Dealers keep asking us for a 2-inch FPV quadcopter, with open propellers or guarded ones, your call. It's for pilots who already own analogue 5.8 GHz goggles and a 2.4 GHz transmitter and want something small to fly hard in a park. I expect to sell about 1,000 a year. Dealers do the repairs, so propellers, camera and whatever protects the arms must come off with small hand tools.

It runs on the usual 2S pack: 7.4 V, 550 mAh, about 30 g, XT30 plug. I want ten minutes of gentle flying from that, and lift of at least twice the flying weight when the pilot pulls up. Keep it under 75 g without the pack. With the pack off it has to drop into our case pocket, 140 mm wide, 125 mm long and 50 mm high, propellers on. The pilot sets the camera by hand, anywhere from level to 30 degrees up. It will crash: an arm should take 80 N at the motor, up or down, without staying bent, and the body should survive the pack pressing on it at 100 g. Outdoor use, dry weather.

Parts and labour should stay under 90 dollars, and motors and electronics will eat most of that. In house we have a lathe, small mills and routers, a laser cutter, printers for rigid plastics and a soldering line. Outside we have moulders, anodisers, sheet metal benders, board assemblers, die casters, spring makers and the hobby parts wholesalers. Nobody we use cuts carbon laminate, and I don't want that dust here.

---

**What the crash and the case pocket ask**

With a 30 g pack and a 75 g craft I have to lift 105 g at most. Two loads size the frame: 80 N at a motor, and the pack at 100 g, which is 0.03 × 981 = 29 N on whatever carries it. The case pocket settles where things stand. The budget says that the frame must be cheap, since motors and electronics take most of it.

Ducts round the propellers would protect them. A ring 52 mm across, 8 mm high and 1 mm thick in plastic weighs about 1.4 g, so four take nearly 6 g before any struts. With struts they would use up what I have left under 75 g, so the propellers stay open and only the arm tips get soft guards.

**Spacing the rotors round the camera**

The propellers turn between floor and roof, at the height of the camera, so the body's width there sets the motor spacing. A 14 mm nano camera, two 1.5 mm side plates and two 1.1 mm screw heads make 19.2 mm. Add one 50.8 mm propeller and 2 mm of air on each side, and the motors stand 74 mm apart across. Fore and aft they need only clear each other: 56 mm leaves 5.2 mm between discs. A square 74 by 74 layout would be 124.8 mm long, with nothing left in the 125 mm pocket.

The pack lies on the roof, above the discs, so it may overhang the body.

**One floor, and why it is metal**

Separate arms would be cheaper to replace, but they need a clamp plate, more screws and more labour. I make nose, arms and tail one plate, 2.5 mm thick with arms 5.5 mm wide. The arm's section modulus is 5.5 × 2.5² / 6 = 5.7 mm³, and the root is about 28 mm from the motor axis. In 7075-T6, yielding near 500 MPa, an arm takes 500 × 5.7 / 28 = 102 N. Phenolic laminate at some 120 MPa would break at 24 N. Carbon is ruled out, so the floor is 7075-T6, routed and anodised black.

The metal costs mass. I cut a flute 3 mm wide and 1.7 mm deep into each arm's underside near the motor, where the bending moment is small. At the flute's inner end the modulus falls to about 3.1 mm³ but the lever is only 13.5 mm, so it still takes 115 N. Windows lighten the body and leave the arms running through it as an X.

The roof and camera plates carry little and stay in 1.5 mm phenolic laminate, routed with no further finish, which serves the price. The pack's 29 N is spread over the 47 mm between the camera plates and the rear posts, across about 14 mm of net width: 29.4 × 47.3 / 8 / 5.25 = 33 MPa. Four turned 6061-T6 posts, all alike, hold the plates 19 mm apart.

**Turning the board**

I use one flight board with the four speed controllers on it, 33 mm square on a 25.5 mm hole square. Set straight, its holes would fall at 12.75 mm each way, in the arm roots. Turned 45 degrees, they fall on the centrelines, clear of the arms, and each edge faces one motor. The three wires of a motor run along its arm under tape and are soldered into half holes in that edge. Silicone grommets keep motor vibration from the gyro.

Receiver and video transmitter come as one bought module, cheaper to fit than two. Its holes are on a 20 mm square, so only one can share a stack screw. The rear one does; the front one is screwed to a small PA12 bridge on the front and rear grommets. At this volume the bridge is printed, with no tool to pay for.

**Lift and ten minutes**

The motors are bought 1203 outrunners at 8,000 rpm/V, which means 1.2 mN·m per ampere. I estimate that hover takes about 2 mN·m each. They give 3 mN·m continuously (2.5 A) and 8 at peak (6.5 A). Thrust follows torque, so the peak is 8 / 2 = 4 times hover before the pack sags. Four motors at 6.5 A draw 26 A, inside the XT30's 30 A peak but above its lasting 15 A, so full throttle is for bursts. The transistors are rated for 12 A.

The propellers push onto smooth 1.5 mm shafts, 0.011 mm tight, and come off by hand. The fit has to carry 8 mN·m when warm; that needs testing.

**Camera, antennas and tail**

The camera hangs on one M2 screw a side, and the squeeze of its plates holds the tilt. At 35 degrees up the case needs 9.2 mm below the pivot; at 6 degrees down, 7.6 mm above it. With the pivot 11.3 mm over the floor, that leaves 2.1 mm below and 0.1 mm above. The roof is notched because the raised lens passes through its level.

The video antenna is 26.5 mm long. Upright on the roof it would reach 51 mm, over the pocket's height. It stands lower, behind the tail, leaning back 33 degrees, so with the nose 24 degrees down in flight it is within 9 degrees of upright. A soft holder on the rear posts carries it. A second one at floor level carries the control dipole and the power capacitor. Both, and the guards, are moulded in TPU, as our printers do only rigid plastics. The guards alone come to 4,000 a year.

**Building and mending it**

Motors and guards go on first, then the stack screws, locked to the floor by nuts. The battery and camera leads are soldered into the bare board before it goes in. The dipole holder and capacitor follow, then the motor wires are soldered from above and taped down. Next come bridge, module, posts, antennas, camera and roof. The battery plug is soldered on last, and the propellers go on after the motor test.

Two screws free a guard. Four roof screws free the camera, whose lead is plugged at its own end. A motor needs a soldering iron and new tape.

**Check against the brief**

- Case pocket: met. 124.8 mm over the discs in 140, 110 mm from front discs to antenna in 125, 45 mm to the top of the plug in 50.
- Mass under 75 g: not shown yet. The pieces with the metal floor add up to about 68 g, but the flight board is drawn without its components. The first one gets weighed complete, and if it is over, the floor must be lightened.
- 80 N at a motor: shown only for the arm itself, at 102 N at its root by hand calculation. To be worked out and tested in the windowed body further in, where the lever is longer but several strips share the load.
- Pack at 100 g: met on the roof, 33 MPa against over 100.
- Tilt from level to 30 degrees: met, 6 down to 35 up.
- Twice its weight in lift: to be tested. Half the calculated peak would still do.
- Ten minutes: missed on paper. The pack holds 4.07 Wh. A craft of 59 g plus the pack would hover on 22 W and empty it in 11 minutes; with the metal floor this one weighs 68 g before the board's components and takes at least 22 × (98 / 89)^1.5 = 25.4 W, or 9.6 minutes at most. A lithium pack should land with a fifth of its charge left, which makes it 0.8 × 9.6 = 7.7 minutes; ten would allow only 0.8 × 4.07 × 6 = 19.5 W. The propellers need fewer than five blades, to hover on less at some cost in peak thrust; which ones do it has to be tested, and if none does, the craft must lose weight too. Fewer blades turn faster for the same lift, so the test must also show that hover stays clear of the 26,000 rpm at which the arms ring. The model still has five-blade propellers. Release waits until it has hovered ten minutes with that fifth left, and lifted twice its weight on the same propellers.
- Hand-tool repairs: met for propellers, guards and camera.
- 90 dollars: not costed, so open until parts and labour are added up from quotes. The one-piece floor, the phenolic plates and the combined board and module serve it.
- Outdoors in dry weather: met for corrosion, as floor and posts are anodised and the screws blackened. Without rain nothing needs a seal.
- The pilots' goggles and transmitters: the bands match, 5.8 and 2.4 GHz. The brief's author must tell us which radio protocol the transmitters use, so that the receiver suits it.

One hazard is unresolved: there is no fuse, as is usual on such craft, so leads shorted in a crash can start a fire. Either a fuse that carries the 26 A peak goes in at the plug, or the brief's author must decide whether a warning is enough. That would be a printed card in each box, not among the pieces yet, which says so, and tells the pilot to pull the plug after every crash, and to have chafed leads replaced before the next flight.

Weak spots still to mend: the board relies on propeller wash for cooling, so no long full-power runs on the bench, and its temperature in summer flight must be measured. The tilted lens sticks out about 1 mm past the nose, so floor and roof must reach further forward. The dipole's ties hang level with the feet and will rub on hard ground, unless the cradle is made shallower. The metal floor may shade the dipole, so range needs a test. I estimate the arms ring near 440 Hz, which the rotors cross at 26,000 rpm; the gyro's filtering must be tried there.

design.py (build123d, millimetres) builds the pieces and their assembly, and ends with product, the parts list, where each made piece names the folder of its shop programs. Its other words: bodies: what moves as one, the first standing still; joins: how the copies of a body hold; joints: a tree, each at 0 in the pose drawn; holds_by: the pair that keeps a setting, or hand, or load; flexible: thin and springy; cables: drawn only; order: each copy with the way it comes from, and how far; show: about six seconds of the product at work; yearly: how many are made in a year; spec: the ratings, loads, sizes and flows of such a product; drives: what moves each axis; tools: tool points with their payload; balances: it walks, flies, swims or balances. Part 1 of 2:

FILE: design.py
"""2-inch FPV quadcopter for a 2S pack. The nose points to -y, the craft's left side is +x."""

from math import cos, hypot, radians, sin, sqrt, tan

from build123d import *


# ---------------------------------------------------------------- sizes

# Screws: M2 throughout
SCREW_D, SCREW_PITCH, SCREW_HOLE = 2, 0.4, 2.2
CAP_D, CAP_H = 3.8, 2  # ISO 4762 head
BUTTON_D, BUTTON_H = 3.5, 1.1  # button head
POST_SCREW_L, STACK_SCREW_L, BRIDGE_SCREW_L, MODULE_SCREW_L, MOTOR_SCREW_L, BUTTON_L = 6, 12, 16, 4, 4.5, 5
INSERT_D, INSERT_L = 3, 3  # heat-set
NUT_AF, NUT_H = 4, 1.6  # ISO 4032
TOP_NUT_D, TOP_NUT_H = 4.2, 2.6

# Levels
FOOT_H, FLOOR_T, POST_H, ROOF_T = 1.8, 2.5, 19, 1.5
DECK_Z = FOOT_H + FLOOR_T
ROOF_Z = DECK_Z + POST_H

# Arms: motor axis, and the arm's heading from +x, on the left side
MOTOR_X, MOTOR_Y = 37, 28
FRONT_ARM, REAR_ARM = (MOTOR_X, -MOTOR_Y, -30), (MOTOR_X, MOTOR_Y, 36)
ARM_W = 5.5
FLUTE_FROM, FLUTE_TO, FLUTE_W, FLUTE_DEEP = -15, -3.4, 3, 1.7  # in the arm's underside, where it bends least
MOTOR_PCD, MOTOR_RELIEF = 9, 5  # four M2 on a 9 mm circle, the standard of 11xx and 12xx motors
PAD = [(-9.5, ARM_W / 2, 3), (-5, 6, 2), (-1.6, 6, 1.5), (0.2, 5.1, 1.2), (2.4, 6.1, 1.5), (6.2, 5.5, 3), (11.4, 1.9, 1.5)]  # along, across, radius
PAD_WINDOW = [(5.3, 4.2, 1.1), (9.9, 1.1, 1.1), (9.9, -1.1, 1.1), (5.3, -4.2, 1.1)]

# Body plates; outlines are the left half, as (x, y, corner radius)
CUTTER_R, LEAD_IN = 0.6, 0.2
FRONT_POST, REAR_POST = (8.25, -37.5), (7, 28.5)
POST_D, POST_THREAD, POST_DRILLED = 3.5, 5.5, 7  # thread depths
NOSE_Y, NOSE_W, TAIL_Y, TAIL_W = -40.2, 21.5, 31.3, 19.5
FLOOR_WINDOWS = [[(4.4, -36, 1.1), (4.4, -24.5, 1.1), (2.5, -22.3, 1.1)],
                 [(2.6, -15.4, 2), (2.6, -20, 1.1), (8, -20, 1.1), (8, -14.5, 1.5), (0, -9.9, 1.5)],
                 [(0, 4.6, 1.5), (7, 9.7, 1.5), (7, 15.8, 1.5)],
                 [(7, 20.3, 1.5), (7, 25.5, 1.5), (0, 28.5, 1.5)]]
FLOOR_SIDE_WINDOW = [(2.7, -5, 1.5), (10.7, -9.6, 1.5), (15.5, -4.4, 1.5), (15.5, 3.7, 1.5), (12.3, 6.6, 1.5), (2.7, -0.4, 1.5)]  # the arms run on through the body as an X
ROOF = [(0, -31.8, 0), (3.6, -31.8, 3.4), (5.6, -35.8, 3), (5.8, NOSE_Y, 2.2), (NOSE_W / 2, NOSE_Y, 2.4), (NOSE_W / 2, -22.5, 10), (13, -14, 8),
        (12, -7.5, 8), (12, 2.5, 6), (13.4, 8, 8), (10.2, 18.5, 10), (TAIL_W / 2, TAIL_Y, 2.6), (4.5, TAIL_Y, 2), (2, 28, 1.2), (0, 28, 0)]
ROOF_MIDDLE_WINDOWS = [[(2.4, -29.6, 0.8), (4.3, -26.7, 0.8), (0, -22.4, 0.8)], [(0, 6.5, 0.6), (2.3, 9.5, 0.8), (1.3, 15.2, 0.6)]]
ROOF_SIDE_WINDOWS = [[(2.7, -19.6), (7.7, -15.8), (4, -8.8), (2.7, -8.8)],
                     [(5.3, -6.5), (8.4, -6.5), (8.4, 1.5), (9.7, 8), (7, 10.8), (3.4, 5), (3.4, -1.5)],
                     [(5.2, 14), (5.2, 26.3), (1, 21)]]

# Camera (14 mm nano format, M2 each side, M8 lens) and its plates
CAMERA_W, CAMERA_Y, CAMERA_Z = 14, -30.3, 15.6
CAMERA_TILT, TILT_MIN, TILT_MAX = 24, -6, 35
CAMERA_FRONT, CAMERA_BACK = 2, 6  # case, from the pivot
LENS_D, LENS_REAR, LENS_FRONT, LENS_RIBS = 11.3, 6, 9.5, 36
CHEEK_T, CHEEK_FRONT, CHEEK_REAR, CHEEK_WAIST = 1.5, -35.6, -18.8, -21.3
TAB_Y, TAB_L, TAB_PLAY, RELIEF_INSET = -30.1, 4.5, 0.2, 0.2
CHEEK_PINCH = 0.04  # the plates stand this much higher than the posts, so that the roof screws clamp them
VENT_Y, VENT_L, VENT_W, VENT_RISE = -29, 6, 1.2, 2.7

# Arm guard
GUARD_H, GUARD_WALL, GUARD_PLAY, GUARD_BEVEL, GUARD_FROM, GUARD_HEEL, DRAFT = 5.4, 1.2, 0.1, 0.7, 2.6, -6, 1
GUARD_FLOOR, GUARD_SQUEEZE, GUARD_BORE, GUARD_VENT = 0.7, 0.2, 3.7, 3.2

# Motor: a bought 1203 outrunner, balanced by its maker. Heights are from the deck
BASE_T, BASE_HUB_D, LOBE_D, LOBE_FILLET = 2, 7.6, 3.6, 1.1
NECK_D, TUBE_D, TUBE_TOP, SHAFT_PLAY = 6.2, 5.2, 8.5, 0.06
SHAFT_D, SHAFT_L, CLIP_D, CLIP_T = 1.5, 15.5, 3, 0.3
STATOR_D, STATOR_H, STATOR_Z, TEETH, YOKE_D, TOOTH_W, SHOE_T, SHOE_ANGLE = 12, 3, 4.4, 9, 6.6, 1.1, 0.5, 32
COIL_RISE = 0.9
POLES, AIR_GAP, POLE_GAP = 12, 0.2, 0.7
RING_D, RING_BORE, RING_H = 15, 14, 3.7
BELL_D, BELL_Z, BELL_BAND, BELL_H, BELL_ROOM = 16, 4.2, 4.4, 6.1, 14.6
CROWN = [(7.6, 5.1), (4.4, 5.9), (4.2, BELL_H)]  # radius, height above the skirt's edge
SPOKES, SPOKE_W, WINDOW_IN, WINDOW_OUT, WINDOW_R = 5, 1.4, 4.4, 7.2, 0.85

# Propeller: bought, 2 inch, five blades, 1.5 mm push-fit T-mount
BLADES, HUB_D, HUB_H, HUB_DRAFT, PROP_HOLES = 5, 9.4, 4, 0.7, 5
PROP_PRESS, PROP_LEAD_IN = 0.011, 0.3  # on the smooth shaft: pushed on by thumb, and still tight when warm at full speed
BLADE = [(3, -1.7, 2.2, 0.9, 3.3, 0.9),  # radius; y of trailing and leading edge; their z; greatest thickness
         (6, -1.9, 4.1, 0.5, 3.5, 0.8),
         (10, -2.2, 5.7, 0.3, 3.6, 0.65),
         (15, -2.4, 6.1, 0.7, 3.65, 0.55),
         (20, -2.4, 5, 1.7, 3.65, 0.45),
         (25.3, -2.4, 2.4, 2.65, 3.65, 0.35)]
CAMBER = 0.03
AEROFOIL = [(0, 0.25), (0.2, 0.5), (0.45, 0.85), (0.7, 1), (0.9, 0.75), (1, 0.3)]  # share of the chord from the trailing edge, share of the thickness
PROP_Z = DECK_Z + BELL_Z + BELL_H

# Flight board: 25.5 mm hole square, turned so that a corner points ahead
BOARD_W, BOARD_T, BOARD_R, BOARD_HOLES, BOARD_HOLE, BOARD_TURN = 33, 1.6, 3.75, 25.5, 3, 45
GROMMET_D, GROMMET_LOW, GROMMET_HIGH = 4.4, 1.6, 2.2  # between the nuts
GROMMET_SQUEEZE = 0.25  # at each end
BOARD_Z = DECK_Z + NUT_H + GROMMET_LOW
STACK_R = BOARD_HOLES / sqrt(2)
TONGUE_W, TONGUE_Y, TONGUE_R = 11, 23.2, 1.5  # carries the battery pads behind the rear grommet, in the craft's frame
LEAD_PAD, LEAD_HOLE, LEG_PAD, LEG_HOLE = (3.6, 21.2), 1.9, (1.25, 21.7), 0.8  # minus lead and the capacitor's minus leg; plus is mirrored
BRIDGES = [(180, -4.7), (90, 4.7), (0, -4.7), (-90, 4.7)]  # each motor's edge of the board: its turn from +y, and the middle pad's place along it
PHASE_PITCH, PHASE_HOLE = 3, 1  # plated half holes in the edge, soldered from above
USB_OFFSET = 5.5  # tailward along the rear left edge, so that a plug passes the motor
SIGNAL_EDGE, SIGNAL_PITCH, SIGNAL_HOLE = -15.2, 1.2, 0.5  # in the board's own frame
CAMERA_PADS = [(SIGNAL_EDGE, -9 + k * SIGNAL_PITCH) for k in range(3)]
MODULE_PADS = [(SIGNAL_EDGE, -5.2 + k * SIGNAL_PITCH) for k in range(5)]

# Receiver and video module, 20 mm hole square: its rear hole is on the rear stack screw, its front hole on the bridge, the other two stay empty
MODULE_W, MODULE_T, MODULE_HOLES = 25, 1, 20
MODULE_Y, MODULE_SCREW_Y = STACK_R - MODULE_HOLES / sqrt(2), STACK_R - MODULE_HOLES * sqrt(2)
SHIELD_W, SHIELD_H = 12, 1.6
COAX_SOCKETS, COAX_D, SIGNAL_D = [(9.5, 4.5), (4.5, 9.5)], 1.1, 0.6
MODULE_CHIPS = [(9.4, -3, 3, 4, 1.5), (4, -9, 3.2, 2.5, 0.8), (0, -9.8, 2, 1.2, 1), (-3.5, -9.8, 2, 1.2, 1), (-1.5, 9.2, 4, 4, 0.9), (-9.2, 3, 4, 4, 0.9)]  # x, y and three sizes
BRIDGE_W, BRIDGE_H, BRIDGE_T, BRIDGE_BOSS = 5, 3, 1.6, 6
GROMMET_Z = BOARD_Z + BOARD_T + GROMMET_HIGH
MODULE_Z = GROMMET_Z + BRIDGE_H

# Tail
CAPACITOR_D, CAPACITOR_L, CAPACITOR_Y, CAPACITOR_Z, LEG_PITCH, SLEEVE_T = 8, 9, 24.5, 10.8, 3.5, 0.4
COLLAR_D, EAR_D = 5.4, 5.7
GRIP, STEM_GRIP, JAW_GRIP = 0.15, 0.25, 0.3  # the soft holders are this much under the size of posts, antenna stem and capacitor
JAW_L, JAW_IN, JAW_LIP, JAW_TOP = 4, 2.2, 1.8, 2.7  # length; foot from the middle; lip and top above the capacitor's axis
HOLDER_H, HOLDER_FRONT, NECK_W, SOCKET_D, SOCKET_FROM, SOCKET_TO = 5.8, 24.8, 4.8, 4.4, 0.7, 7.7
ANTENNA_AT, ANTENNA_LEAN = (0, 36.6, 18.2), 33  # foot of the stem
STEM_D, STEM_L, CAP_DIA, CAP_L, CAP_CONE = 2.2, 12.5, 15, 12, 2
SEAM_Z, SEAM_W = 0.7, 0.15
DIPOLE_Y, DIPOLE_Z, DIPOLE_SPAN, DIPOLE_RISE, DIPOLE_D, TEE_D, TEE_L = 36.3, 2.3, 58, 8, 1.1, 2.6, 16
CRADLE_W, CRADLE_T, CRADLE_Y, CRADLE_H = 14, 2.2, 33, 3.7
TIE_W, TIE_T, TIE_X, TAIL_TIE_Z = 2, 0.6, 4, 5.3
PLUG_AT, PLUG_WAY, PLUG_SIDE = (4.4, 35.5, 32.8), (4.3, -4.3, 11), (6, 7, 0)  # XT30 male
PLUG_W, PLUG_T, PLUG_L, PLUG_PITCH = 10.2, 5.2, 12.4, 5
LEAD_D, SHRINK_D, SHRINK_L = 2.3, 3.3, 5.5

# Strap and wire sleeves
STRAP_W, STRAP_T, STRAP_Y = 10, 1.1, -3
BAR_D, BARS = 1.4, [(9.2, 33.5), (3, 35.7)]  # x, z of the loop's two bars
WIRE_D, WRAP_FROM, WRAP_TO = 0.9, -24, -11.5


# ---------------------------------------------------------------- helpers

MIN_Z = (Align.CENTER, Align.CENTER, Align.MIN)


def outline(corners):
    """A polygon through (x, y, radius), rounded at each corner that has a radius."""
    with BuildSketch() as sketch:
        Polygon(*[c[:2] for c in corners], align=None)
        for radius in sorted({r for _, _, r in corners if r}):
            vertices = sketch.vertices()
            fillet([min(vertices, key=lambda v: hypot(v.X - x, v.Y - y)) for x, y, r in corners if r == radius], radius)
    return sketch.sketch


def both_sides(half):
    """The corners of a left half, followed by their mirror images."""
    return half + [(-x, y, r) for x, y, r in reversed(half) if x]


def turned(profile):
    """A solid of revolution about z from (radius, z) points."""
    with BuildPart() as solid:
        with BuildSketch(Plane.XZ):
            Polygon(*profile, align=None)
        revolve(axis=Axis.Z)
    return solid.part


def on_arm(arm, along, across):
    """x, y of a point given from the motor's axis, along the arm and across it."""
    x, y, heading = arm
    c, s = cos(radians(heading)), sin(radians(heading))
    return x + along * c - across * s, y + along * s + across * c


def arm_edge(arm, side, x):
    """y of the arm's forward (-1) or rear (1) edge at x."""
    return arm[1] + (x - arm[0]) * tan(radians(arm[2])) + side * ARM_W / 2 / cos(radians(arm[2]))


def on_board(x, y):
    """A point of the craft's frame in the flight board's own."""
    c, s = cos(radians(BOARD_TURN)), sin(radians(BOARD_TURN))
    return x * c + y * s, y * c - x * s


def tab_slot():
    """Takes a camera plate's tab at the sheet's greatest thickness, with the cutter's reliefs in its corners."""
    width, length = CHEEK_T + TAB_PLAY, TAB_L + TAB_PLAY
    with BuildSketch() as slot:
        Rectangle(width, length)
        with GridLocations(width - 2 * RELIEF_INSET, length - 2 * CUTTER_R + 0.1, 2, 2):
            Circle(CUTTER_R)
    return slot.sketch


PAD_CORNERS = [(u, -v, r) for u, v, r in PAD] + PAD[::-1]
ARMS = [FRONT_ARM, (-MOTOR_X, -MOTOR_Y, 180 - FRONT_ARM[2]), (-MOTOR_X, MOTOR_Y, 180 - REAR_ARM[2]), REAR_ARM]
MOTOR_HOLES = [(MOTOR_PCD / 2 * cos(radians(a)), MOTOR_PCD / 2 * sin(radians(a))) for a in (45, 135, 225, 315)]
CLAMP_HOLES, GUARD_HOLES = MOTOR_HOLES[0::2], MOTOR_HOLES[1::2]  # one pair of screws bears on the arm itself, the other takes the guard too
POSTS = [(side * x, y) for x, y in (FRONT_POST, REAR_POST) for side in (1, -1)]
STACK = [(STACK_R, 0), (0, STACK_R), (-STACK_R, 0), (0, -STACK_R)]
CHEEK_X = (CAMERA_W + CHEEK_T) / 2
LEAD_PADS, LEG_PADS = ([on_board(side * x, y) for side in (-1, 1)] for x, y in (LEAD_PAD, LEG_PAD))  # plus, minus
PHASE_PADS = [[Rot(0, 0, turn) * Pos(middle + k * PHASE_PITCH, BOARD_W / 2) for k in (-1, 0, 1)] for turn, middle in BRIDGES]


# ---------------------------------------------------------------- frame

def make_floor_plate():
    """Nose, arms and tail in one plate, drawn underside up."""
    front, rear = ([(*on_arm(arm, u, v), r) for u, v, r in PAD_CORNERS] for arm in (FRONT_ARM, REAR_ARM))
    half = [(NOSE_W / 2, NOSE_Y, 2.5), (NOSE_W / 2, arm_edge(FRONT_ARM, -1, NOSE_W / 2), 2.5), *front,
            (12.5, arm_edge(FRONT_ARM, 1, 12.5), 1.5), (STACK_R + 4.2, 0, 3), (14, arm_edge(REAR_ARM, -1, 14), 2), *rear,
            (TAIL_W / 2, arm_edge(REAR_ARM, 1, TAIL_W / 2), 3), (TAIL_W / 2, TAIL_Y, 2.6)]
    with BuildPart() as plate:
        with BuildSketch():
            add(outline(both_sides(half)))
            for window in FLOOR_WINDOWS:
                add(outline(both_sides(window)), mode=Mode.SUBTRACT)
            for side in (1, -1):
                add(outline([(side * x, y, r) for x, y, r in FLOOR_SIDE_WINDOW]), mode=Mode.SUBTRACT)
            with Locations((CHEEK_X, TAB_Y), (-CHEEK_X, TAB_Y)):
                add(tab_slot(), mode=Mode.SUBTRACT)
            with Locations(*[Location((x, y), heading) for x, y, heading in ARMS]):
                add(outline(PAD_WINDOW), mode=Mode.SUBTRACT)
                Circle(MOTOR_RELIEF / 2, mode=Mode.SUBTRACT)
                with Locations(*MOTOR_HOLES):
                    Circle(SCREW_HOLE / 2, mode=Mode.SUBTRACT)
            with Locations(*POSTS, *STACK):
                Circle(SCREW_HOLE / 2, mode=Mode.SUBTRACT)
        extrude(amount=FLOOR_T)
        with BuildSketch(Plane.XY.offset(FLOOR_T)):
            with Locations(*[Location((x, y), heading) for x, y, heading in ARMS]):
                with Locations(((FLUTE_FROM + FLUTE_TO) / 2, 0)):
                    SlotOverall(FLUTE_TO - FLUTE_FROM, FLUTE_W)
        extrude(amount=-FLUTE_DEEP, mode=Mode.SUBTRACT)
    return plate.part


def make_roof_plate():
    """Carries the pack; notched in front for the lens."""
    with BuildPart() as plate:
        with BuildSketch():
            add(outline(both_sides([c for c in ROOF if c[0]])))
            for window in ROOF_MIDDLE_WINDOWS:
                add(outline(both_sides(window)), mode=Mode.SUBTRACT)
            for window in ROOF_SIDE_WINDOWS:
                for side in (1, -1):
                    add(outline([(side * x, y, CUTTER_R) for x, y in window]), mode=Mode.SUBTRACT)
            with Locations((CHEEK_X, TAB_Y), (-CHEEK_X, TAB_Y)):
                add(tab_slot(), mode=Mode.SUBTRACT)
            with Locations(*POSTS):
                Circle(SCREW_HOLE / 2, mode=Mode.SUBTRACT)
        extrude(amount=ROOF_T)
    return plate.part


def make_camera_plate():
    """Drawn flat: x is the craft's y, y the height above the deck."""
    pivot, top = CAMERA_Z - DECK_Z, POST_H + CHEEK_PINCH
    with BuildPart() as plate:
        with BuildSketch():
            add(outline([(CHEEK_FRONT, 0, 0), (CHEEK_REAR - 1.5, 0, 0), (CHEEK_WAIST, 4, 4), (CHEEK_WAIST, 14.5, 3),
                         (CHEEK_REAR, 17.5, 1), (CHEEK_REAR, top, 0), (CHEEK_FRONT, top, 0)]))
            with Locations((TAB_Y, (POST_H + ROOF_T - FLOOR_T) / 2)):
                RectangleRounded(TAB_L, POST_H + ROOF_T + FLOOR_T, 0.4)
            with Locations((TAB_Y, top / 2)):  # reliefs at the tabs' roots
                with GridLocations(TAB_L + 2 * CUTTER_R, top, 2, 2):
                    Circle(CUTTER_R, mode=Mode.SUBTRACT)
            with Locations((VENT_Y, pivot + VENT_RISE), (VENT_Y, pivot - VENT_RISE)):
                SlotOverall(VENT_L, VENT_W, mode=Mode.SUBTRACT)
            with Locations((CAMERA_Y, pivot)):
                Circle(SCREW_HOLE / 2, mode=Mode.SUBTRACT)
        extrude(amount=CHEEK_T)
    return plate.part


def make_post():
    """Tapped M2 from both ends."""
    tap_r = (SCREW_D - SCREW_PITCH) / 2
    hole = turned([(0, 0), (SCREW_D / 2, 0), (SCREW_D / 2, POST_THREAD), (tap_r, POST_THREAD), (tap_r, POST_DRILLED), (0, POST_DRILLED + 0.3)])
    with BuildPart() as post:
        Cylinder(POST_D / 2, POST_H, align=MIN_Z)
        chamfer(post.edges().filter_by(GeomType.CIRCLE), LEAD_IN)
        with Locations(Location((0, 0, 0)), Location((0, 0, POST_H), (180, 0, 0))):
            add(hole, mode=Mode.SUBTRACT)
    return post.part


def guard_outline():
    wall = GUARD_PLAY + GUARD_WALL
    half = [(GUARD_HEEL, 2.2, 1), (GUARD_HEEL + 0.4, PAD[1][1], 2.2), *PAD[2:4], (GUARD_FROM - 0.6, PAD[4][1], 0.8), (GUARD_FROM, PAD[4][1] + wall, 0.8),
            (PAD[5][0] + 0.5, PAD[5][1] + wall - 0.1, 4), (PAD[6][0] + wall, PAD[6][1] + 0.7, 2.5)]
    return outline([(u, -v, r) for u, v, r in half] + half[::-1])


def tapered(sketch, z, height, angle):
    """The sketch at z, drawn up or down by height; it narrows by angle."""
    with BuildPart() as prism:
        extrude(sketch.moved(Pos(0, 0, z)), amount=height)
        draft(prism.faces().filter_by(Axis.Z, reverse=True), Plane((0, 0, z), z_dir=(0, 0, height)), angle)
    return prism.part


def guard_pocket():
    """The room for the arm's tip, open toward the arm."""
    half = [(GUARD_HEEL - 2, 10, 0), (GUARD_FROM + 0.3, 10, 0), (GUARD_FROM + 0.3, PAD[4][1] + GUARD_PLAY, 0),
            (PAD[5][0], PAD[5][1] + GUARD_PLAY, 3), (PAD[6][0] + GUARD_PLAY, PAD[6][1] + GUARD_PLAY, 1.5)]
    return tapered(outline([(u, -v, r) for u, v, r in half] + half[::-1]), FOOT_H, GUARD_H, -DRAFT)


def make_arm_guard():
    """Foot under the motor, with a wall round the arm's tip."""
    with BuildPart() as guard:
        add(tapered(guard_outline(), GUARD_BEVEL, GUARD_H - GUARD_BEVEL, DRAFT))
        add(tapered(guard_outline(), GUARD_BEVEL, -GUARD_BEVEL, 25))
        add(guard_pocket(), mode=Mode.SUBTRACT)
        Cylinder(GUARD_VENT / 2, FOOT_H, align=MIN_Z, mode=Mode.SUBTRACT)
        with Locations(*CLAMP_HOLES):
            Cylinder(GUARD_BORE / 2, FOOT_H, align=MIN_Z, mode=Mode.SUBTRACT)
        with Locations(*GUARD_HOLES):
            Cylinder(SCREW_HOLE / 2, FOOT_H, align=MIN_Z, mode=Mode.SUBTRACT)
            Cylinder(GUARD_BORE / 2, FOOT_H - GUARD_FLOOR, align=MIN_Z, mode=Mode.SUBTRACT)
    return guard.part


ANTENNA = Location(ANTENNA_AT, (-ANTENNA_LEAN, 0, 0))


def tail_holder_blank():
    x, y = REAR_POST
    edge = x + COLLAR_D / 2
    body = outline(both_sides([(3.6, y - 0.5, 1), (4.6, HOLDER_FRONT, 1), (edge, HOLDER_FRONT, 2), (edge, y + COLLAR_D / 2, 2.5),
                               (NECK_W / 2, y + 4, 2), (NECK_W / 2, ANTENNA_AT[1], 0)]))
    with BuildPart() as blank:
        add(tapered(body, ROOF_Z - HOLDER_H, HOLDER_H, DRAFT))
        with Locations((x, y, ROOF_Z), (-x, y, ROOF_Z)):
            Hole((POST_D - GRIP) / 2)
        with Locations(ANTENNA * Pos(0, 0, SOCKET_FROM)):
            Cylinder(SOCKET_D / 2, SOCKET_TO - SOCKET_FROM, align=MIN_Z)
    return blank.part


def make_tail_holder():
    """Pushed over the rear posts; its socket stretches over the antenna's plug and grips the stem. Drawn in the craft's frame."""
    with BuildPart() as holder:
        add(tail_holder_blank())
        with Locations(ANTENNA * Pos(0, 0, SOCKET_TO)):
            Hole((STEM_D - STEM_GRIP) / 2)
    return holder.part


def make_dipole_holder():
    """Its ears grip the rear posts, the capacitor snaps between its jaws, and the dipole is tied under its cradle. Drawn in the craft's frame."""
    x, y = REAR_POST
    edge, back, seat = x + EAR_D / 2, x - POST_D / 2, (CAPACITOR_D - JAW_GRIP) / 2 + SLEEVE_T
    lip = sqrt(seat ** 2 - JAW_LIP ** 2)
    ear = [(x - EAR_D / 2, y - EAR_D / 2, 2.5), (edge, y - EAR_D / 2, 2.5), (edge, y + EAR_D / 2, 2), (CRADLE_W / 2, DIPOLE_Y, 0.6),
           (TIE_X + TIE_W / 2, DIPOLE_Y, 0), (TIE_X + TIE_W / 2, y + 3.4, 0), (x - EAR_D / 2, y + 2.6, 0)]
    jaw = [(JAW_IN, y - JAW_L / 2, 0), (back, y - JAW_L / 2, 0), (back, y + JAW_L / 2, 0), (JAW_IN, y + JAW_L / 2, 0)]
    cradle = outline(both_sides([(CRADLE_W / 2, CRADLE_Y, 0), (CRADLE_W / 2, DIPOLE_Y, 0)]))
    with BuildPart() as holder:
        with BuildSketch(Plane.XY.offset(DECK_Z)):
            for side in (1, -1):
                add(outline([(side * u, v, r) for u, v, r in ear]))
            with Locations((x, y), (-x, y)):
                Circle((POST_D - GRIP) / 2, mode=Mode.SUBTRACT)
        extrude(amount=CRADLE_T)
        for side in (1, -1):
            add(tapered(outline([(side * u, v, r) for u, v, r in jaw][::side]), DECK_Z, CAPACITOR_Z + JAW_TOP - DECK_Z, DRAFT))
        with BuildSketch(Plane.XZ.offset(-y)):  # the capacitor's seat and its lead-in
            with Locations((0, CAPACITOR_Z)):
                Circle(seat)
                Polygon((lip, JAW_LIP), (lip + 0.5, JAW_TOP + 0.1), (-lip - 0.5, JAW_TOP + 0.1), (-lip, JAW_LIP), align=None)
        extrude(amount=JAW_L, both=True, mode=Mode.SUBTRACT)
        add(tapered(cradle, DECK_Z, -CRADLE_H, DRAFT))
        with BuildSketch(Plane.YZ):  # the dipole's seat, open downward
            with Locations((DIPOLE_Y, DIPOLE_Z)):
                Circle(TEE_D / 2)
                Rectangle(TEE_D, CRADLE_H, align=(Align.CENTER, Align.MAX))
        extrude(amount=CRADLE_W, both=True, mode=Mode.SUBTRACT)
    return holder.part


def make_module_bridge():
    """Stands on the front and rear grommets and carries the radio module clear of the flight board; z = 0 is its top"""
    with BuildPart() as bridge:
        with BuildSketch():
            SlotCenterToCenter(2 * STACK_R, BRIDGE_W, rotation=90)
        extrude(amount=-BRIDGE_T)
        with BuildSketch():
            with Locations((0, STACK_R)):
                Circle(BRIDGE_W / 2)
            with Locations((0, (MODULE_SCREW_Y - STACK_R) / 2)):
                SlotCenterToCenter(STACK_R + MODULE_SCREW_Y, BRIDGE_W, rotation=90)
            with Locations((0, MODULE_SCREW_Y)):
                Circle(BRIDGE_BOSS / 2)
        extrude(amount=-BRIDGE_H)
        with Locations((0, STACK_R), (0, -STACK_R)):
            Hole(SCREW_HOLE / 2)
        with Locations((0, MODULE_SCREW_Y)):
            Hole(INSERT_D / 2)
    return bridge.part


# ---------------------------------------------------------------- motor and propeller

def make_motor_base():
    """Four-lobed flange and the tube that carries the stator; the two ball bearings inside are not drawn."""
    with BuildPart() as base:
        with BuildSketch() as flange:
            Circle(BASE_HUB_D / 2)
            with Locations(*MOTOR_HOLES):
                Circle(LOBE_D / 2)
            fillet([v for v in flange.vertices() if abs(Vector(v).length - BASE_HUB_D / 2) < 0.01 and abs(v.Y) > 0.01], LOBE_FILLET)
            with Locations(*MOTOR_HOLES):
                Circle(SCREW_D / 2, mode=Mode.SUBTRACT)
        extrude(amount=BASE_T)
        add(turned([(0, BASE_T), (NECK_D / 2, BASE_T), (NECK_D / 2, STATOR_Z), (TUBE_D / 2, STATOR_Z), (TUBE_D / 2, TUBE_TOP), (0, TUBE_TOP)]))
        Cylinder((SHAFT_D + SHAFT_PLAY) / 2, TUBE_TOP, align=MIN_Z, mode=Mode.SUBTRACT)
    return base.part


def bell_windows():
    with BuildSketch() as windows:
        Circle(WINDOW_OUT)
        Circle(WINDOW_IN, mode=Mode.SUBTRACT)
        with PolarLocations(WINDOW_OUT - 1, SPOKES):
            Rectangle(5, SPOKE_W, mode=Mode.SUBTRACT)
        fillet(windows.vertices(), WINDOW_R)
    return windows.sketch


def make_bell():
    """Skirt, spoked crown, and the seat of the propeller with its two M2 holes."""
    with BuildPart() as bell:
        add(turned([(RING_D / 2, 0), (BELL_D / 2 - LEAD_IN, 0), (BELL_D / 2, LEAD_IN), (BELL_D / 2, BELL_BAND), *CROWN, (SHAFT_D / 2, BELL_H), (SHAFT_D / 2, BELL_BAND),
                    (BELL_ROOM / 2, BELL_BAND), (BELL_ROOM / 2, RING_H), (RING_D / 2, RING_H)]))
        extrude(bell_windows().moved(Pos(0, 0, BELL_BAND)), amount=BELL_H, mode=Mode.SUBTRACT)
        with Locations((0, PROP_HOLES / 2, BELL_H), (0, -PROP_HOLES / 2, BELL_H)):
            Hole(SCREW_D / 2)
    return bell.part


def make_magnet_ring():
    """The steel ring with its twelve magnets."""
    inner = STATOR_D / 2 + AIR_GAP
    with BuildPart() as ring:
        with BuildSketch():
            Circle(RING_D / 2)
            Circle(inner, mode=Mode.SUBTRACT)
            with PolarLocations(inner, POLES):
                Rectangle(RING_BORE - 2 * inner, POLE_GAP, mode=Mode.SUBTRACT)
        extrude(amount=RING_H)
    return ring.part


SHAFT_Z = BELL_Z + BELL_H + HUB_H - SHAFT_L


def make_shaft():
    """From z = 0 up: smooth and ground, with the clip that keeps it in the base."""
    with BuildPart() as shaft:
        Cylinder(SHAFT_D / 2, SHAFT_L, align=MIN_Z)
        chamfer(shaft.edges().filter_by(GeomType.CIRCLE), LEAD_IN)
        with BuildSketch(Plane.XY.offset(-SHAFT_Z - SHAFT_PLAY)):
            Circle(CLIP_D / 2)
        extrude(amount=-CLIP_T)
    return shaft.part


def make_stator_core():
    """Bonded stack of 0.2 mm laminations."""
    with BuildPart() as core:
        with BuildSketch():
            Circle(STATOR_D / 2)
            Circle(STATOR_D / 2 - SHOE_T, mode=Mode.SUBTRACT)
            with PolarLocations(STATOR_D / 2, TEETH, 180 / TEETH):
                Rectangle(2, STATOR_D / 2 * radians(360 / TEETH - SHOE_ANGLE), mode=Mode.SUBTRACT)
            Circle(YOKE_D / 2)
            with PolarLocations((STATOR_D + YOKE_D) / 4 - 0.2, TEETH):
                Rectangle((STATOR_D - YOKE_D) / 2, TOOTH_W)
            Circle(TUBE_D / 2, mode=Mode.SUBTRACT)
        extrude(amount=STATOR_H)
    return core.part


def make_winding():
    """Nine coils of three layers' width, and the ring of crossovers under them."""
    first, step = YOKE_D / 2 + 0.1, 0.6
    with BuildPart() as coil:
        for k in range(3):
            r = first + k * step
            width = 2 * r * tan(radians(180 / TEETH)) - 0.15
            with BuildSketch(Plane.YZ.offset(r)):
                with Locations((0, STATOR_H / 2)):
                    RectangleRounded(width, STATOR_H + 2 * COIL_RISE - 0.1 * (2 - k), 1)
                    Rectangle(TOOTH_W, STATOR_H, mode=Mode.SUBTRACT)
            extrude(amount=step)
    with BuildPart() as winding:
        with PolarLocations(0, TEETH):
            add(coil.part)
        with BuildSketch(Plane.XY.offset(-COIL_RISE - 0.2)):
            Circle(first + 1.75 * step)
            Circle(first + 1.15 * step, mode=Mode.SUBTRACT)
        extrude(amount=0.45)
    return winding.part


def make_ring(outer, bore, height):
    with BuildPart() as ring:
        Cylinder(outer / 2, height, align=MIN_Z)
        Cylinder(bore / 2, height, align=MIN_Z, mode=Mode.SUBTRACT)
    return ring.part


def blade_point(row, share, thickness, side):
    """y, z on a blade's upper (1) or lower (-1) face at that share of the chord from the trailing edge."""
    _, y0, y1, z0, z1, thickest = row
    half = thickness * thickest / 2 * hypot(1, (z1 - z0) / (y1 - y0))
    return y0 + share * (y1 - y0), z0 + share * (z1 - z0) + 4 * CAMBER * (y1 - y0) * share * (1 - share) + side * half


def make_blade():
    """Along +x, for turning anticlockwise."""
    with BuildPart() as blade:
        for row in BLADE:
            upper, lower = ([blade_point(row, *station, side) for station in AEROFOIL] for side in (1, -1))
            with BuildSketch(Plane.YZ.offset(row[0])):
                with BuildLine():
                    Spline(*lower)
                    Line(lower[-1], upper[-1])
                    Spline(*upper[::-1])
                    Line(upper[0], lower[0])
                make_face()
        loft()
    return blade.part


def make_propeller_ccw():
    with BuildPart() as propeller:
        lean = HUB_H * tan(radians(HUB_DRAFT))
        Cone(HUB_D / 2, HUB_D / 2 - lean, HUB_H, align=MIN_Z)
        with PolarLocations(0, BLADES):
            add(make_blade())
        bore = (SHAFT_D - PROP_PRESS) / 2
        add(turned([(0, 0), (bore + PROP_LEAD_IN, 0), (bore, PROP_LEAD_IN), (bore, HUB_H), (0, HUB_H)]), mode=Mode.SUBTRACT)
        with Locations((0, PROP_HOLES / 2), (0, -PROP_HOLES / 2)):
            Cone(SCREW_D / 2 + lean, SCREW_D / 2, HUB_H, align=MIN_Z, mode=Mode.SUBTRACT)
    return propeller.part


def make_propeller_cw():
    with BuildPart() as propeller:
        add(mirror(make_propeller_ccw(), Plane.XZ, mode=Mode.PRIVATE))
    return propeller.part


# ---------------------------------------------------------------- electronics

def board_outline():
    """The square, and the tongue at its rear corner."""
    with BuildSketch() as shape:
        RectangleRounded(BOARD_W, BOARD_W, BOARD_R)
        with Locations(Rot(0, 0, -BOARD_TURN)):
            RectangleRounded(TONGUE_W, TONGUE_Y, TONGUE_R, align=(Align.CENTER, Align.MIN))
        root = BOARD_W / 2 - TONGUE_W / sqrt(2)
        fillet([v for v in shape.vertices() if abs(min(v.X, v.Y) - root) < 0.01], TONGUE_R)
    return shape.sketch


def make_flight_board():
    with BuildPart() as board:
        with BuildSketch():
            add(board_outline())
            with GridLocations(BOARD_HOLES, BOARD_HOLES, 2, 2):
                Circle(BOARD_HOLE / 2, mode=Mode.SUBTRACT)
            for places, hole in ((LEAD_PADS, LEAD_HOLE), (LEG_PADS, LEG_HOLE), (CAMERA_PADS, SIGNAL_HOLE), (sum(PHASE_PADS, []), PHASE_HOLE)):
                with Locations(*places):
                    Circle(hole / 2, mode=Mode.SUBTRACT)
        extrude(amount=BOARD_T)
    return board.part


def make_grommet():
    """At its free length; z = 0 is the board's underside."""
    r, neck, bore = GROMMET_D / 2, BOARD_HOLE / 2, SCREW_D / 2
    low, top = -GROMMET_LOW - GROMMET_SQUEEZE, BOARD_T + GROMMET_HIGH + GROMMET_SQUEEZE
    return turned([(bore, low), (r - 0.4, low), (r, low + 0.4), (r, 0), (neck, 0), (neck, BOARD_T), (r, BOARD_T), (r, top - 0.4), (r - 0.4, top), (bore, top)])


def make_module():
    """Receiver and video transmitter; z = 0 is its board's underside."""
    with BuildPart() as module:
        with BuildSketch():
            RectangleRounded(MODULE_W, MODULE_W, 2.5)
            with GridLocations(MODULE_HOLES, MODULE_HOLES, 2, 2):
                Circle(BOARD_HOLE / 2, mode=Mode.SUBTRACT)
        extrude(amount=MODULE_T)
        with BuildSketch(Plane.XY.offset(MODULE_T)):  # the transmitter's shield lies on top, in the propellers' wash
            RectangleRounded(SHIELD_W, SHIELD_W, 0.8)
        extrude(amount=SHIELD_H)
        with Locations((0, 0, MODULE_T)):
            for x, y, w, d, h in MODULE_CHIPS:
                with Locations((x, y)):
                    Box(w, d, h, align=MIN_Z)
            with Locations(*COAX_SOCKETS):  # U.FL sockets with their plugs
                Cylinder(1.1, 2, align=MIN_Z)
    return module.part


def make_camera():
    """About its pivot, the x axis; it looks along -y."""
    with BuildPart() as camera:
        with BuildSketch(Plane.YZ):
            half = CAMERA_W / 2
            Polygon((CAMERA_BACK, -half), (CAMERA_BACK, half), (-CAMERA_FRONT + 1, half), (-CAMERA_FRONT - 1, half - 2),
                    (-CAMERA_FRONT - 1, 2 - half), (-CAMERA_FRONT + 1, -half), align=None)
        extrude(amount=CAMERA_W / 2, both=True)
        with Locations(Rot(90, 0, 0)):
            r = LENS_D / 2
            add(turned([(0, CAMERA_FRONT), (4.8, CAMERA_FRONT), (4.8, LENS_REAR - 1.2), (4, LENS_REAR - 1.2), (4, LENS_REAR - 0.4),
                        (r, LENS_REAR + 0.6), (r, LENS_FRONT - 0.3), (r - 0.3, LENS_FRONT), (r - 0.9, LENS_FRONT),
                        (r - 0.9, LENS_FRONT - 0.5), (1.1, LENS_FRONT - 0.5), (0.8, LENS_FRONT - 1.5), (0, LENS_FRONT - 1.5)]))
        with BuildSketch(Plane.XZ.offset(LENS_REAR)):  # ribs of the focusing ring
            with PolarLocations(r, LENS_RIBS):
                Rectangle(0.4, 0.4, rotation=45)
        extrude(amount=(LENS_FRONT - LENS_REAR) / 2, mode=Mode.SUBTRACT)
        with Locations((0, CAMERA_BACK + 1, 2.5)):  # socket of the lead
            Box(6, 2, 3)
        with Locations(Plane.YZ.offset(CAMERA_W / 2), -Plane.YZ.offset(-CAMERA_W / 2)):
            Hole(SCREW_D / 2, BUTTON_L - 1)
    return camera.part


def make_lens_glass():
    r = LENS_D / 2 - 0.9
    with BuildPart() as glass:
        with BuildSketch(Plane.XZ):
            with BuildLine():
                Polyline((0, 1.3), (0, 0), (r, 0), (r, 0.3))
                TangentArc((0, 1.3), (r, 0.3), tangent=(1, 0))
            make_face()
        revolve(axis=Axis.Z)
    return glass.part


def make_capacitor():
    """Along z from the end with the legs."""
    r = CAPACITOR_D / 2
    with BuildPart() as can:
        add(turned([(0, 0), (r - 0.4, 0), (r, 0.4), (r, 1.2), (r - 0.3, 1.7), (r, 2.2), (r, CAPACITOR_L - 0.4), (r - 0.4, CAPACITOR_L), (0, CAPACITOR_L)]))
        with Locations((0, 0, CAPACITOR_L)):  # vent scores
            Box(5, 0.3, 0.3, mode=Mode.SUBTRACT)
            Box(0.3, 5, 0.3, mode=Mode.SUBTRACT)
    return can.part


def make_video_antenna():
    """Along z from the foot of the stem."""
    r, rim = CAP_DIA / 2, STEM_L + CAP_CONE
    with BuildPart() as antenna:
        add(turned([(0, STEM_L - 1), (2.2, STEM_L - 1), (2.6, STEM_L), (r, rim - 0.6), (r - 0.25, rim + CAP_L), (0, rim + CAP_L)]))
        fillet(antenna.edges().filter_by(GeomType.CIRCLE).filter_by(lambda e: e.radius > r - 1), 1.4)
        with BuildSketch(Plane.XY.offset(rim + SEAM_Z)):  # seam between the cup and its cone
            Circle(r)
            Circle(r - SEAM_W, mode=Mode.SUBTRACT)
        extrude(amount=SEAM_W, mode=Mode.SUBTRACT)
    return antenna.part


def make_stem():
    with BuildPart() as stem:
        Cylinder(STEM_D / 2, STEM_L - 1, align=MIN_Z)
    return stem.part


def make_dipole():
    """T antenna along x, about its middle."""
    with BuildPart() as dipole:
        Cylinder(TEE_D / 2, TEE_L, rotation=(0, 90, 0))
        for side in (1, -1):
            with Locations(Location((side * (TEE_L / 2 - 1), 0, 0), (0, side * (90 - DIPOLE_RISE), 0))):
                Cylinder(DIPOLE_D / 2, (DIPOLE_SPAN - TEE_L) / 2 + 1, align=MIN_Z)
    return dipole.part


def plug_section(inset):
    w, t = PLUG_W / 2 - inset, PLUG_T / 2 - inset
    return outline([(-w, -t, 0.3), (w - 1.4, -t, 0.3), (w, 1.4 - t, 0.3), (w, t - 1.4, 0.3), (w - 1.4, t, 0.3), (-w, t, 0.3)])


def make_plug():
    """Housing, along z from its back; the bevelled side is minus."""
    with BuildPart() as plug:
        extrude(plug_section(0), amount=PLUG_L)
        extrude(plug_section(0.5).moved(Pos(0, 0, PLUG_L)), amount=-7, mode=Mode.SUBTRACT)
        with Locations((0, 0, 2.6)):  # grip
            with GridLocations(1, PLUG_T, 1, 2):
                Box(6, 0.6, 3, mode=Mode.SUBTRACT)
        for z in (1.2, 2.4, 3.6):  # finger ribs on the narrow sides
            with Locations((0, 0, z)):
                with GridLocations(PLUG_W, 1, 2, 1):
                    Box(0.4, 2, 0.4, mode=Mode.SUBTRACT)
        with GridLocations(PLUG_PITCH, 1, 2, 1):
            Cylinder(1, PLUG_L, align=MIN_Z, mode=Mode.SUBTRACT)
    return plug.part


def make_plug_pin():
    with BuildPart() as pin:
        with Locations((0, 0, -2.5)):
            Cylinder(1, PLUG_L + 1.5, align=MIN_Z)
        fillet(pin.edges().sort_by(Axis.Z)[-1], 0.6)
        with Locations((0, 0, PLUG_L - 1)):
            Box(0.25, 3, 8, mode=Mode.SUBTRACT)
            Box(3, 0.25, 8, mode=Mode.SUBTRACT)
    return pin.part


# ---------------------------------------------------------------- fasteners, strap, sleeves

def make_screw(head_d, head_h, length, dome=0):
    with BuildPart() as screw:
        Cylinder(head_d / 2, head_h, align=MIN_Z)
        fillet(screw.edges().sort_by(Axis.Z)[-1], dome or 0.2)
        with Locations((0, 0, -length)):
            Cylinder(SCREW_D / 2, length, align=MIN_Z)
        chamfer(screw.edges().sort_by(Axis.Z)[0], 0.24)
        with BuildSketch(Plane.XY.offset(head_h)):
            RegularPolygon(0.65 if dome else 0.75, 6, major_radius=False)
        extrude(amount=-0.55 * head_h, mode=Mode.SUBTRACT)
    return screw.part


def make_nut():
    with BuildPart() as nut:
        with BuildSketch():
            RegularPolygon(NUT_AF / 2, 6, major_radius=False)
            Circle(SCREW_D / 2, mode=Mode.SUBTRACT)
        extrude(amount=NUT_H)
    return nut.part


def make_insert():
    with BuildPart() as insert:
        with BuildSketch():
            Circle(INSERT_D / 2)
            Circle(SCREW_D / 2, mode=Mode.SUBTRACT)
        extrude(amount=-INSERT_L)
    return insert.part


def make_top_nut():
    with BuildPart() as nut:
        with BuildSketch():
            Circle(TOP_NUT_D / 2)
            with PolarLocations(TOP_NUT_D / 2 + 0.1, 12):
                Circle(0.25, mode=Mode.SUBTRACT)
            Circle(SCREW_D / 2, mode=Mode.SUBTRACT)
        extrude(amount=TOP_NUT_H)
    return nut.part


def band(points, radius):
    """A strip of the strap's thickness along a line with round corners."""
    with BuildSketch() as strip:
        with BuildLine():
            FilletPolyline(*points, radius=radius)
            offset(amount=STRAP_T / 2, kind=Kind.ARC)
        make_face()
    return strip.sketch


def make_strap():
    """Round the roof, sewn to one bar of the loop and folded back over the other; drawn in the craft's frame."""
    under, (sewn, free) = ROOF_Z - STRAP_T / 2, BARS
    eye = BAR_D / 2 + STRAP_T
    with BuildPart() as strap:
        with BuildSketch(Plane.XZ.offset(-STRAP_Y)):
            add(band([(sewn[0] + 0.6, sewn[1] - 0.6), (12.8, 29), (13.1, under), (-13.5, under), (-13.5, 26.3), (-3.2, 33.3), (free[0], free[1] - 1.2)], 1.4))
            add(band([(sewn[0] + 1, sewn[1] + 0.7), (13.6, 29.6), (14, 25.6)], 3))
            add(band([(free[0], free[1] + 1.2), (-1.2, 36.4), (-6.5, 32.3), (-14.6, 27.6)], 4))
            with Locations(*BARS):
                Circle(eye + 0.05)
                Circle(BAR_D / 2, mode=Mode.SUBTRACT)
        extrude(amount=STRAP_W / 2, both=True)
    return strap.part


def make_strap_loop():
    span = (Vector(BARS[0]) - Vector(BARS[1])).length
    with BuildPart() as loop:
        with BuildLine() as path:
            side = STRAP_W / 2 + 1.5
            FilletPolyline((span / 2, -side), (span / 2, side), (-span / 2, side), (-span / 2, -side), radius=1.4, close=True)
        with BuildSketch(Plane.XZ):
            with Locations((span / 2, 0)):
                Circle(BAR_D / 2)
        sweep(path=path.wire())
    return loop.part


def make_wire_sleeve():
    """Along x, round the arm and the three wires on it; z = 0 is the arm's underside."""
    def section(out):
        w, top = ARM_W / 2 + out, FLOOR_T + WIRE_D + 0.2 + out
        return outline(both_sides([(w, -out, 1.2 * out), (w, FLOOR_T + out / 2, 2 * out), (1.6 + out / 2, top, 0.6 + out)]))
    with BuildPart() as sleeve:
        with BuildSketch(Plane.YZ.offset(WRAP_FROM)):
            add(section(SLEEVE_T))
            add(section(0), mode=Mode.SUBTRACT)
        extrude(amount=WRAP_TO - WRAP_FROM)
    return sleeve.part


def make_dipole_tie():
    """Round the cradle and the dipole, about the dipole's axis, x."""
    front, low, high, r = CRADLE_Y - DIPOLE_Y, DECK_Z - CRADLE_H - DIPOLE_Z, DECK_Z - DIPOLE_Z, TEE_D / 2
    def loop(out):
        return outline([(front - out, low - out, out), (r + out, low - out, 1.2 + out), (r + out, high + out, 1.2 + out), (front - out, high + out, out)])
    with BuildPart() as tie:
        with BuildSketch(Plane.YZ):
            add(loop(TIE_T))
            add(loop(0), mode=Mode.SUBTRACT)
        extrude(amount=TIE_W / 2, both=True)
        with BuildSketch(Plane.YZ):
            with Locations((r + 1.5, 0.6)):
                RectangleRounded(2.6, 3.2, 0.4)
        extrude(amount=TIE_W / 2 + 0.6, both=True)
    return tie.part


def make_tail_tie():
    """Round the antenna's socket and both battery leads, about the socket's axis, z."""
    inner = SOCKET_D
    length = inner + 2 * LEAD_D + 0.2
    with BuildPart() as tie:
        with BuildSketch():
            SlotOverall(length + 2 * TIE_T, inner + 2 * TIE_T)
            SlotOverall(length, inner, mode=Mode.SUBTRACT)
        extrude(amount=TIE_W / 2, both=True)
        with Locations((0, inner / 2 + 1.3, 0)):  # head and cut end
            Box(3.2, 2.2, TIE_W + 1.2)
            with Locations(Rot(-60, 0, 0)):
                Box(TIE_T, 4.5, TIE_W, align=(Align.CENTER, Align.MIN, Align.CENTER))
    return tie.part

# ---------------------------------------------------------------- places

ROTORS = ["front left", "front right", "rear right", "rear left"]
BLADE_ANGLES = [52, 25, -7, -5]
MOTORS = [Location((x, y, DECK_Z), heading) for x, y, heading in ARMS]
SPINS = [Location((x, y, DECK_Z), angle) for (x, y, _), angle in zip(ARMS, BLADE_ANGLES)]
FLIP = Rot(180, 0, 0)
BOARD = Location((0, 0, BOARD_Z), BOARD_TURN)
MODULE = Location((0, MODULE_Y, MODULE_Z), BOARD_TURN)
CAMERA = Location((0, CAMERA_Y, CAMERA_Z), (-CAMERA_TILT, 0, 0))
CAPACITOR = Location((0, CAPACITOR_Y, CAPACITOR_Z), (-90, 0, 0))
PLUG = Plane(PLUG_AT, x_dir=Vector(PLUG_SIDE).project_to_plane(Plane((0, 0, 0), z_dir=PLUG_WAY)), z_dir=PLUG_WAY).location
LOOP = Plane(((BARS[0][0] + BARS[1][0]) / 2, STRAP_Y, (BARS[0][1] + BARS[1][1]) / 2), x_dir=(BARS[0][0] - BARS[1][0], 0, BARS[0][1] - BARS[1][1]),
             z_dir=(BARS[1][1] - BARS[0][1], 0, BARS[0][0] - BARS[1][0])).location
SIDE_STACK, END_STACK = STACK[0::2], STACK[1::2]
NUT_LEVELS = (GROMMET_Z, MODULE_Z + MODULE_T, GROMMET_Z, MODULE_Z)  # on a grommet, the module, a grommet and the bridge

if __name__ == "__main__":
    post, guard, cheek, sleeve = make_post(), make_arm_guard(), make_camera_plate(), make_wire_sleeve()
    base, core, winding = make_motor_base(), make_stator_core(), make_winding()
    bell, magnet_ring, shaft = make_bell(), make_magnet_ring(), make_shaft()
    ccw, cw = make_propeller_ccw(), make_propeller_cw()
    post_screw = make_screw(CAP_D, CAP_H, POST_SCREW_L)
    button, floor_screw, motor_screw, stack_screw, bridge_screw = (
        make_screw(BUTTON_D, BUTTON_H, length, dome=0.8) for length in (BUTTON_L, POST_SCREW_L, MOTOR_SCREW_L, STACK_SCREW_L, BRIDGE_SCREW_L))
    nut, top_nut, grommet, pin, tie = make_nut(), make_top_nut(), make_grommet(), make_plug_pin(), make_dipole_tie()
    shrink = make_ring(SHRINK_D, 2, SHRINK_L)

    assembly = Compound(children=[
        Location((0, 0, DECK_Z), (0, 180, 0)) * make_floor_plate(),  # Floor plate-1
        Location((0, 0, ROOF_Z)) * make_roof_plate(),  # Roof plate-1
        *[Plane.YZ.offset(x - CHEEK_T / 2).location * Pos(0, DECK_Z) * cheek for x in (CHEEK_X, -CHEEK_X)],  # Camera plate
        *[Location((x, y, DECK_Z)) * post for x, y in POSTS],  # Post
        *[Location((x, y, FOOT_H)) * FLIP * floor_screw for x, y in POSTS],  # Floor screw
        *[Location((x, y, ROOF_Z + ROOF_T)) * post_screw for x, y in POSTS],  # Roof screw
        *[m * Pos(0, 0, -DECK_Z) * guard for m in MOTORS],  # Arm guard
        *[m * Pos(0, 0, -FLOOR_T) * sleeve for m in MOTORS],  # Wire sleeve
        *[m * Pos(x, y, -FLOOR_T) * FLIP * motor_screw for m in MOTORS for x, y in CLAMP_HOLES],  # Motor screw
        *[m * Pos(x, y, GUARD_SQUEEZE - FLOOR_T - GUARD_FLOOR) * FLIP * button for m in MOTORS for x, y in GUARD_HOLES],  # Guard screw
        *[m * base for m in MOTORS],  # Motor base
        *[m * Pos(0, 0, STATOR_Z) * core for m in MOTORS],  # Stator core
        *[m * Pos(0, 0, STATOR_Z) * winding for m in MOTORS],  # Stator winding
        *[s * Pos(0, 0, SHAFT_Z) * shaft for s in SPINS],  # Motor shaft
        *[s * Pos(0, 0, BELL_Z) * bell for s in SPINS],  # Motor bell
        *[s * Pos(0, 0, BELL_Z) * magnet_ring for s in SPINS],  # Magnet ring
        *[s * Pos(0, 0, PROP_Z - DECK_Z) * ccw for s in SPINS[0::2]],  # Propeller CCW
        *[s * Pos(0, 0, PROP_Z - DECK_Z) * cw for s in SPINS[1::2]],  # Propeller CW
        *[Location((x, y, FOOT_H)) * FLIP * stack_screw for x, y in SIDE_STACK],  # Stack screw
        *[Location((x, y, FOOT_H)) * FLIP * bridge_screw for x, y in END_STACK],  # Bridge screw
        *[Location((x, y, DECK_Z)) * nut for x, y in STACK],  # Stack nut
        *[Location((x, y, BOARD_Z)) * grommet for x, y in STACK],  # Grommet
        *[Location((x, y, z)) * top_nut for (x, y), z in zip(STACK, NUT_LEVELS)],  # Board nut
        BOARD * make_flight_board(),  # Flight board-1
        Location((0, 0, MODULE_Z)) * make_module_bridge(),  # Module bridge-1
        Location((0, MODULE_SCREW_Y, MODULE_Z)) * make_insert(),  # Bridge insert-1
        MODULE * make_module(),  # Radio module-1
        Location((0, MODULE_SCREW_Y, MODULE_Z + MODULE_T)) * make_screw(CAP_D, CAP_H, MODULE_SCREW_L),  # Module screw-1
        CAMERA * make_camera(),  # Camera-1
        CAMERA * Rot(90, 0, 0) * Pos(0, 0, LENS_FRONT - 0.5) * make_lens_glass(),  # Lens glass-1
        *[Location((side * (CAMERA_W / 2 + CHEEK_T), CAMERA_Y, CAMERA_Z), (0, side * 90, 0)) * button for side in (1, -1)],  # Camera screw
        CAPACITOR * make_capacitor(),  # Capacitor-1
        CAPACITOR * make_ring(CAPACITOR_D + 2 * SLEEVE_T, CAPACITOR_D, CAPACITOR_L + 0.5),  # Capacitor sleeve-1
        Location((0, 0, 0)) * make_tail_holder(),  # Tail holder-1
        ANTENNA * make_stem(),  # Antenna stem-1
        ANTENNA * make_video_antenna(),  # Video antenna-1
        ANTENNA * Pos(0, 0, TAIL_TIE_Z) * make_tail_tie(),  # Tail tie-1
        Location((0, 0, 0)) * make_dipole_holder(),  # Dipole holder-1
        Location((0, DIPOLE_Y, DIPOLE_Z)) * make_dipole(),  # Dipole antenna-1
        *[Location((x, DIPOLE_Y, DIPOLE_Z)) * tie for x in (TIE_X, -TIE_X)],  # Dipole tie
        PLUG * make_plug(),  # Battery plug-1
        *[PLUG * Pos(side * PLUG_PITCH / 2, 0) * pin for side in (1, -1)],  # Plug pin
        *[PLUG * Pos(side * PLUG_PITCH / 2, 0, -SHRINK_L) * shrink for side in (1, -1)],  # Lead sleeve
        Location((0, 0, 0)) * make_strap(),  # Battery strap-1
        LOOP * make_strap_loop(),  # Strap loop-1
    ])

# ---------------------------------------------------------------- product

FLOOR = {"material": "aluminium 7075-T6", "finish": "#2b2c2e anodised aluminium"}
LAMINATE = {"material": "phenolic laminate", "finish": "#2b2c2e plastic"}
SOFT = {"material": "TPU", "finish": "black plastic"}
MOTOR = "brushless outrunner motor 1203, 8000 rpm/V, 7.4 V, ball bearings, 1.5 mm shaft, balanced"  # 4.2 g, shared among its drawn parts
PROPELLER = {"material": "PC", "finish": "#68625c clear plastic"}
CAMERA_UNIT = "nano FPV camera 14 mm, 1200 lines, 1.8 mm lens, 5 V 0.4 W"
VIDEO_ANTENNA = "video antenna 5.8 GHz, circular, with U.FL lead"
XT30 = "XT30 battery plug, male, 15 A lasting, 30 A at peak"
STRAP = "hook-and-loop battery strap 10 mm with steel loop"
TIE = {"bought": "cable tie 2 mm", "material": "PA6", "finish": "black plastic", "flexible": True}


def thread(start, end, male=False):
    return {"male": male, "d": SCREW_D, "pitch": SCREW_PITCH, "from": list(start), "to": list(end)}


def button_screw(length, lock="thread lock"):
    return {"bought": f"button head socket screw M2x{length}, 12.9, {lock}", "material": "steel", "finish": "blackened steel",
            "threads": [thread((0, 0, 0), (0, 0, -length), male=True)]}


def copies(piece, first, count=1):
    return [f"{piece}-{n}" for n in range(first, first + count)]


def of_motor(k, piece, count=1):
    """The copies of a piece that belong to motor k, counted from 0."""
    return copies(piece, k * count + 1, count)


def put(names, way=None, travel=30, **more):
    return {"put": names, **({"from": list(way), "travel": travel} if way else {}), **more}


def way_point(place, at, way, body="frame"):
    """A cable's point and direction, given in the frame of a place."""
    p = (place * Pos(*at)).position
    return [body, [round(v, 2) for v in p], [round(v, 3) for v in ((place * Pos(*at) * Pos(*way)).position - p).normalized()]]


UP, DOWN, CRAFT = (0, 0, 1), (0, 0, -1), Location()
PROPELLERS = ["Propeller CCW-1", "Propeller CW-1", "Propeller CCW-2", "Propeller CW-2"]
STEM_WAY = (0, sin(radians(ANTENNA_LEAN)), cos(radians(ANTENNA_LEAN)))
RED, BLACK, YELLOW = "#c8321e rubber", "black rubber", "#e0c020 rubber"


def rotor_copies(k):
    return [c for piece in ("Motor shaft", "Motor bell", "Magnet ring") for c in of_motor(k, piece)]


def motor_steps(k):
    stator = [c for piece in ("Motor base", "Stator core", "Stator winding") for c in of_motor(k, piece)]
    return [put(stator + rotor_copies(k), UP), put(of_motor(k, "Motor screw", 2), DOWN), put(of_motor(k, "Arm guard"), DOWN), put(of_motor(k, "Guard screw", 2), DOWN)]


def phase_wires(k):
    """From the winding, along the arm under its sleeve, and up into the half holes in the board's edge."""
    on_arm_z = WIRE_D / 2 + 0.05
    return [{"d": WIRE_D, "finish": BLACK, "through": [
        way_point(MOTORS[k], (-4.6, 0.9 * side, STATOR_Z - COIL_RISE - 0.2), (-1, 0, -0.9)),
        way_point(MOTORS[k], (WRAP_TO + 0.5, side * WIRE_D, on_arm_z), (-1, 0, 0)),
        way_point(MOTORS[k], (WRAP_FROM + 0.3, side * WIRE_D, on_arm_z), (-1, 0, 0)),
        way_point(BOARD * pad, (0, 0, 0), (0, -0.2, 1)), way_point(BOARD * pad, (0, 0, BOARD_T), UP)]} for side, pad in zip((1, 0, -1), PHASE_PADS[k])]


def camera_wire(side, pad, finish):
    """From the camera in a slack arch, and down beside the bridge into its hole in the board."""
    return {"d": SIGNAL_D, "finish": finish, "through": [
        way_point(CAMERA, (1.25 * side, CAMERA_BACK + 2, 2.5), (-0.3, 1, 1), "camera"), way_point(CRAFT, (side - 3.6, -18.6 - 0.6 * side, 19.8), (-0.6, 1, 0)),
        way_point(BOARD, (*pad, BOARD_T + 5), DOWN), way_point(BOARD, (*pad, BOARD_T), DOWN)]}


def module_wire(pad, finish):
    """From its pad on the board to the module's edge."""
    u, v = pad
    return {"d": SIGNAL_D, "finish": finish, "through": [
        way_point(BOARD, (u, v, BOARD_T), UP), way_point(BOARD, (u + 2.5, v + 0.6, MODULE_Z - BOARD_Z + MODULE_T + 1), (1, 0.2, 0.6)),
        way_point(MODULE, (1.2 - MODULE_W / 2, v - 1.2, MODULE_T), (0.6, 0, -1))]}


def battery_lead(side, pad, finish, bend):
    """From its hole in the board's tongue, back over the capacitor and up through the tie to the plug."""
    return {"d": LEAD_D, "finish": finish, "through": [
        way_point(BOARD, (*pad, BOARD_T), UP), way_point(CRAFT, (side * 4, 27, 15.9), (0, 1, 0.05)), way_point(CRAFT, (side * 3.8, 32.5, 16.3), (0, 1, 0.2)), bend,
        way_point(PLUG, (side * PLUG_PITCH / 2, 0, -SHRINK_L), UP), way_point(PLUG, (side * PLUG_PITCH / 2, 0, -2.5), UP)]}


product = {
    "name": "2-inch FPV quadcopter",
    "yearly": 1000,
    "pieces": {
        "Floor plate": {"folder": "floor_plate", **FLOOR},
        "Roof plate": {"folder": "roof_plate", **LAMINATE},
        "Camera plate": {"folder": "camera_plate", **LAMINATE},
        "Post": {"folder": "post", "material": "aluminium 6061-T6", "finish": "#1c1c1e anodised aluminium"},
        "Arm guard": {"folder": "arm_guard", **SOFT},
        "Tail holder": {"folder": "tail_holder", **SOFT},  # moulded, since the shop prints no TPU
        "Dipole holder": {"folder": "dipole_holder", **SOFT},  # likewise
        "Module bridge": {"folder": "module_bridge", "material": "PA12", "finish": "black plastic"},
        "Flight board": {"folder": "flight_board", "material": "FR4", "finish": "black plastic"},
        "Motor base": {"bought": MOTOR, "material": "aluminium", "finish": "#9c2f14 anodised aluminium", "grams": 0.65,
                       "threads": [thread((x, y, 0), (x, y, BASE_T)) for x, y in MOTOR_HOLES]},
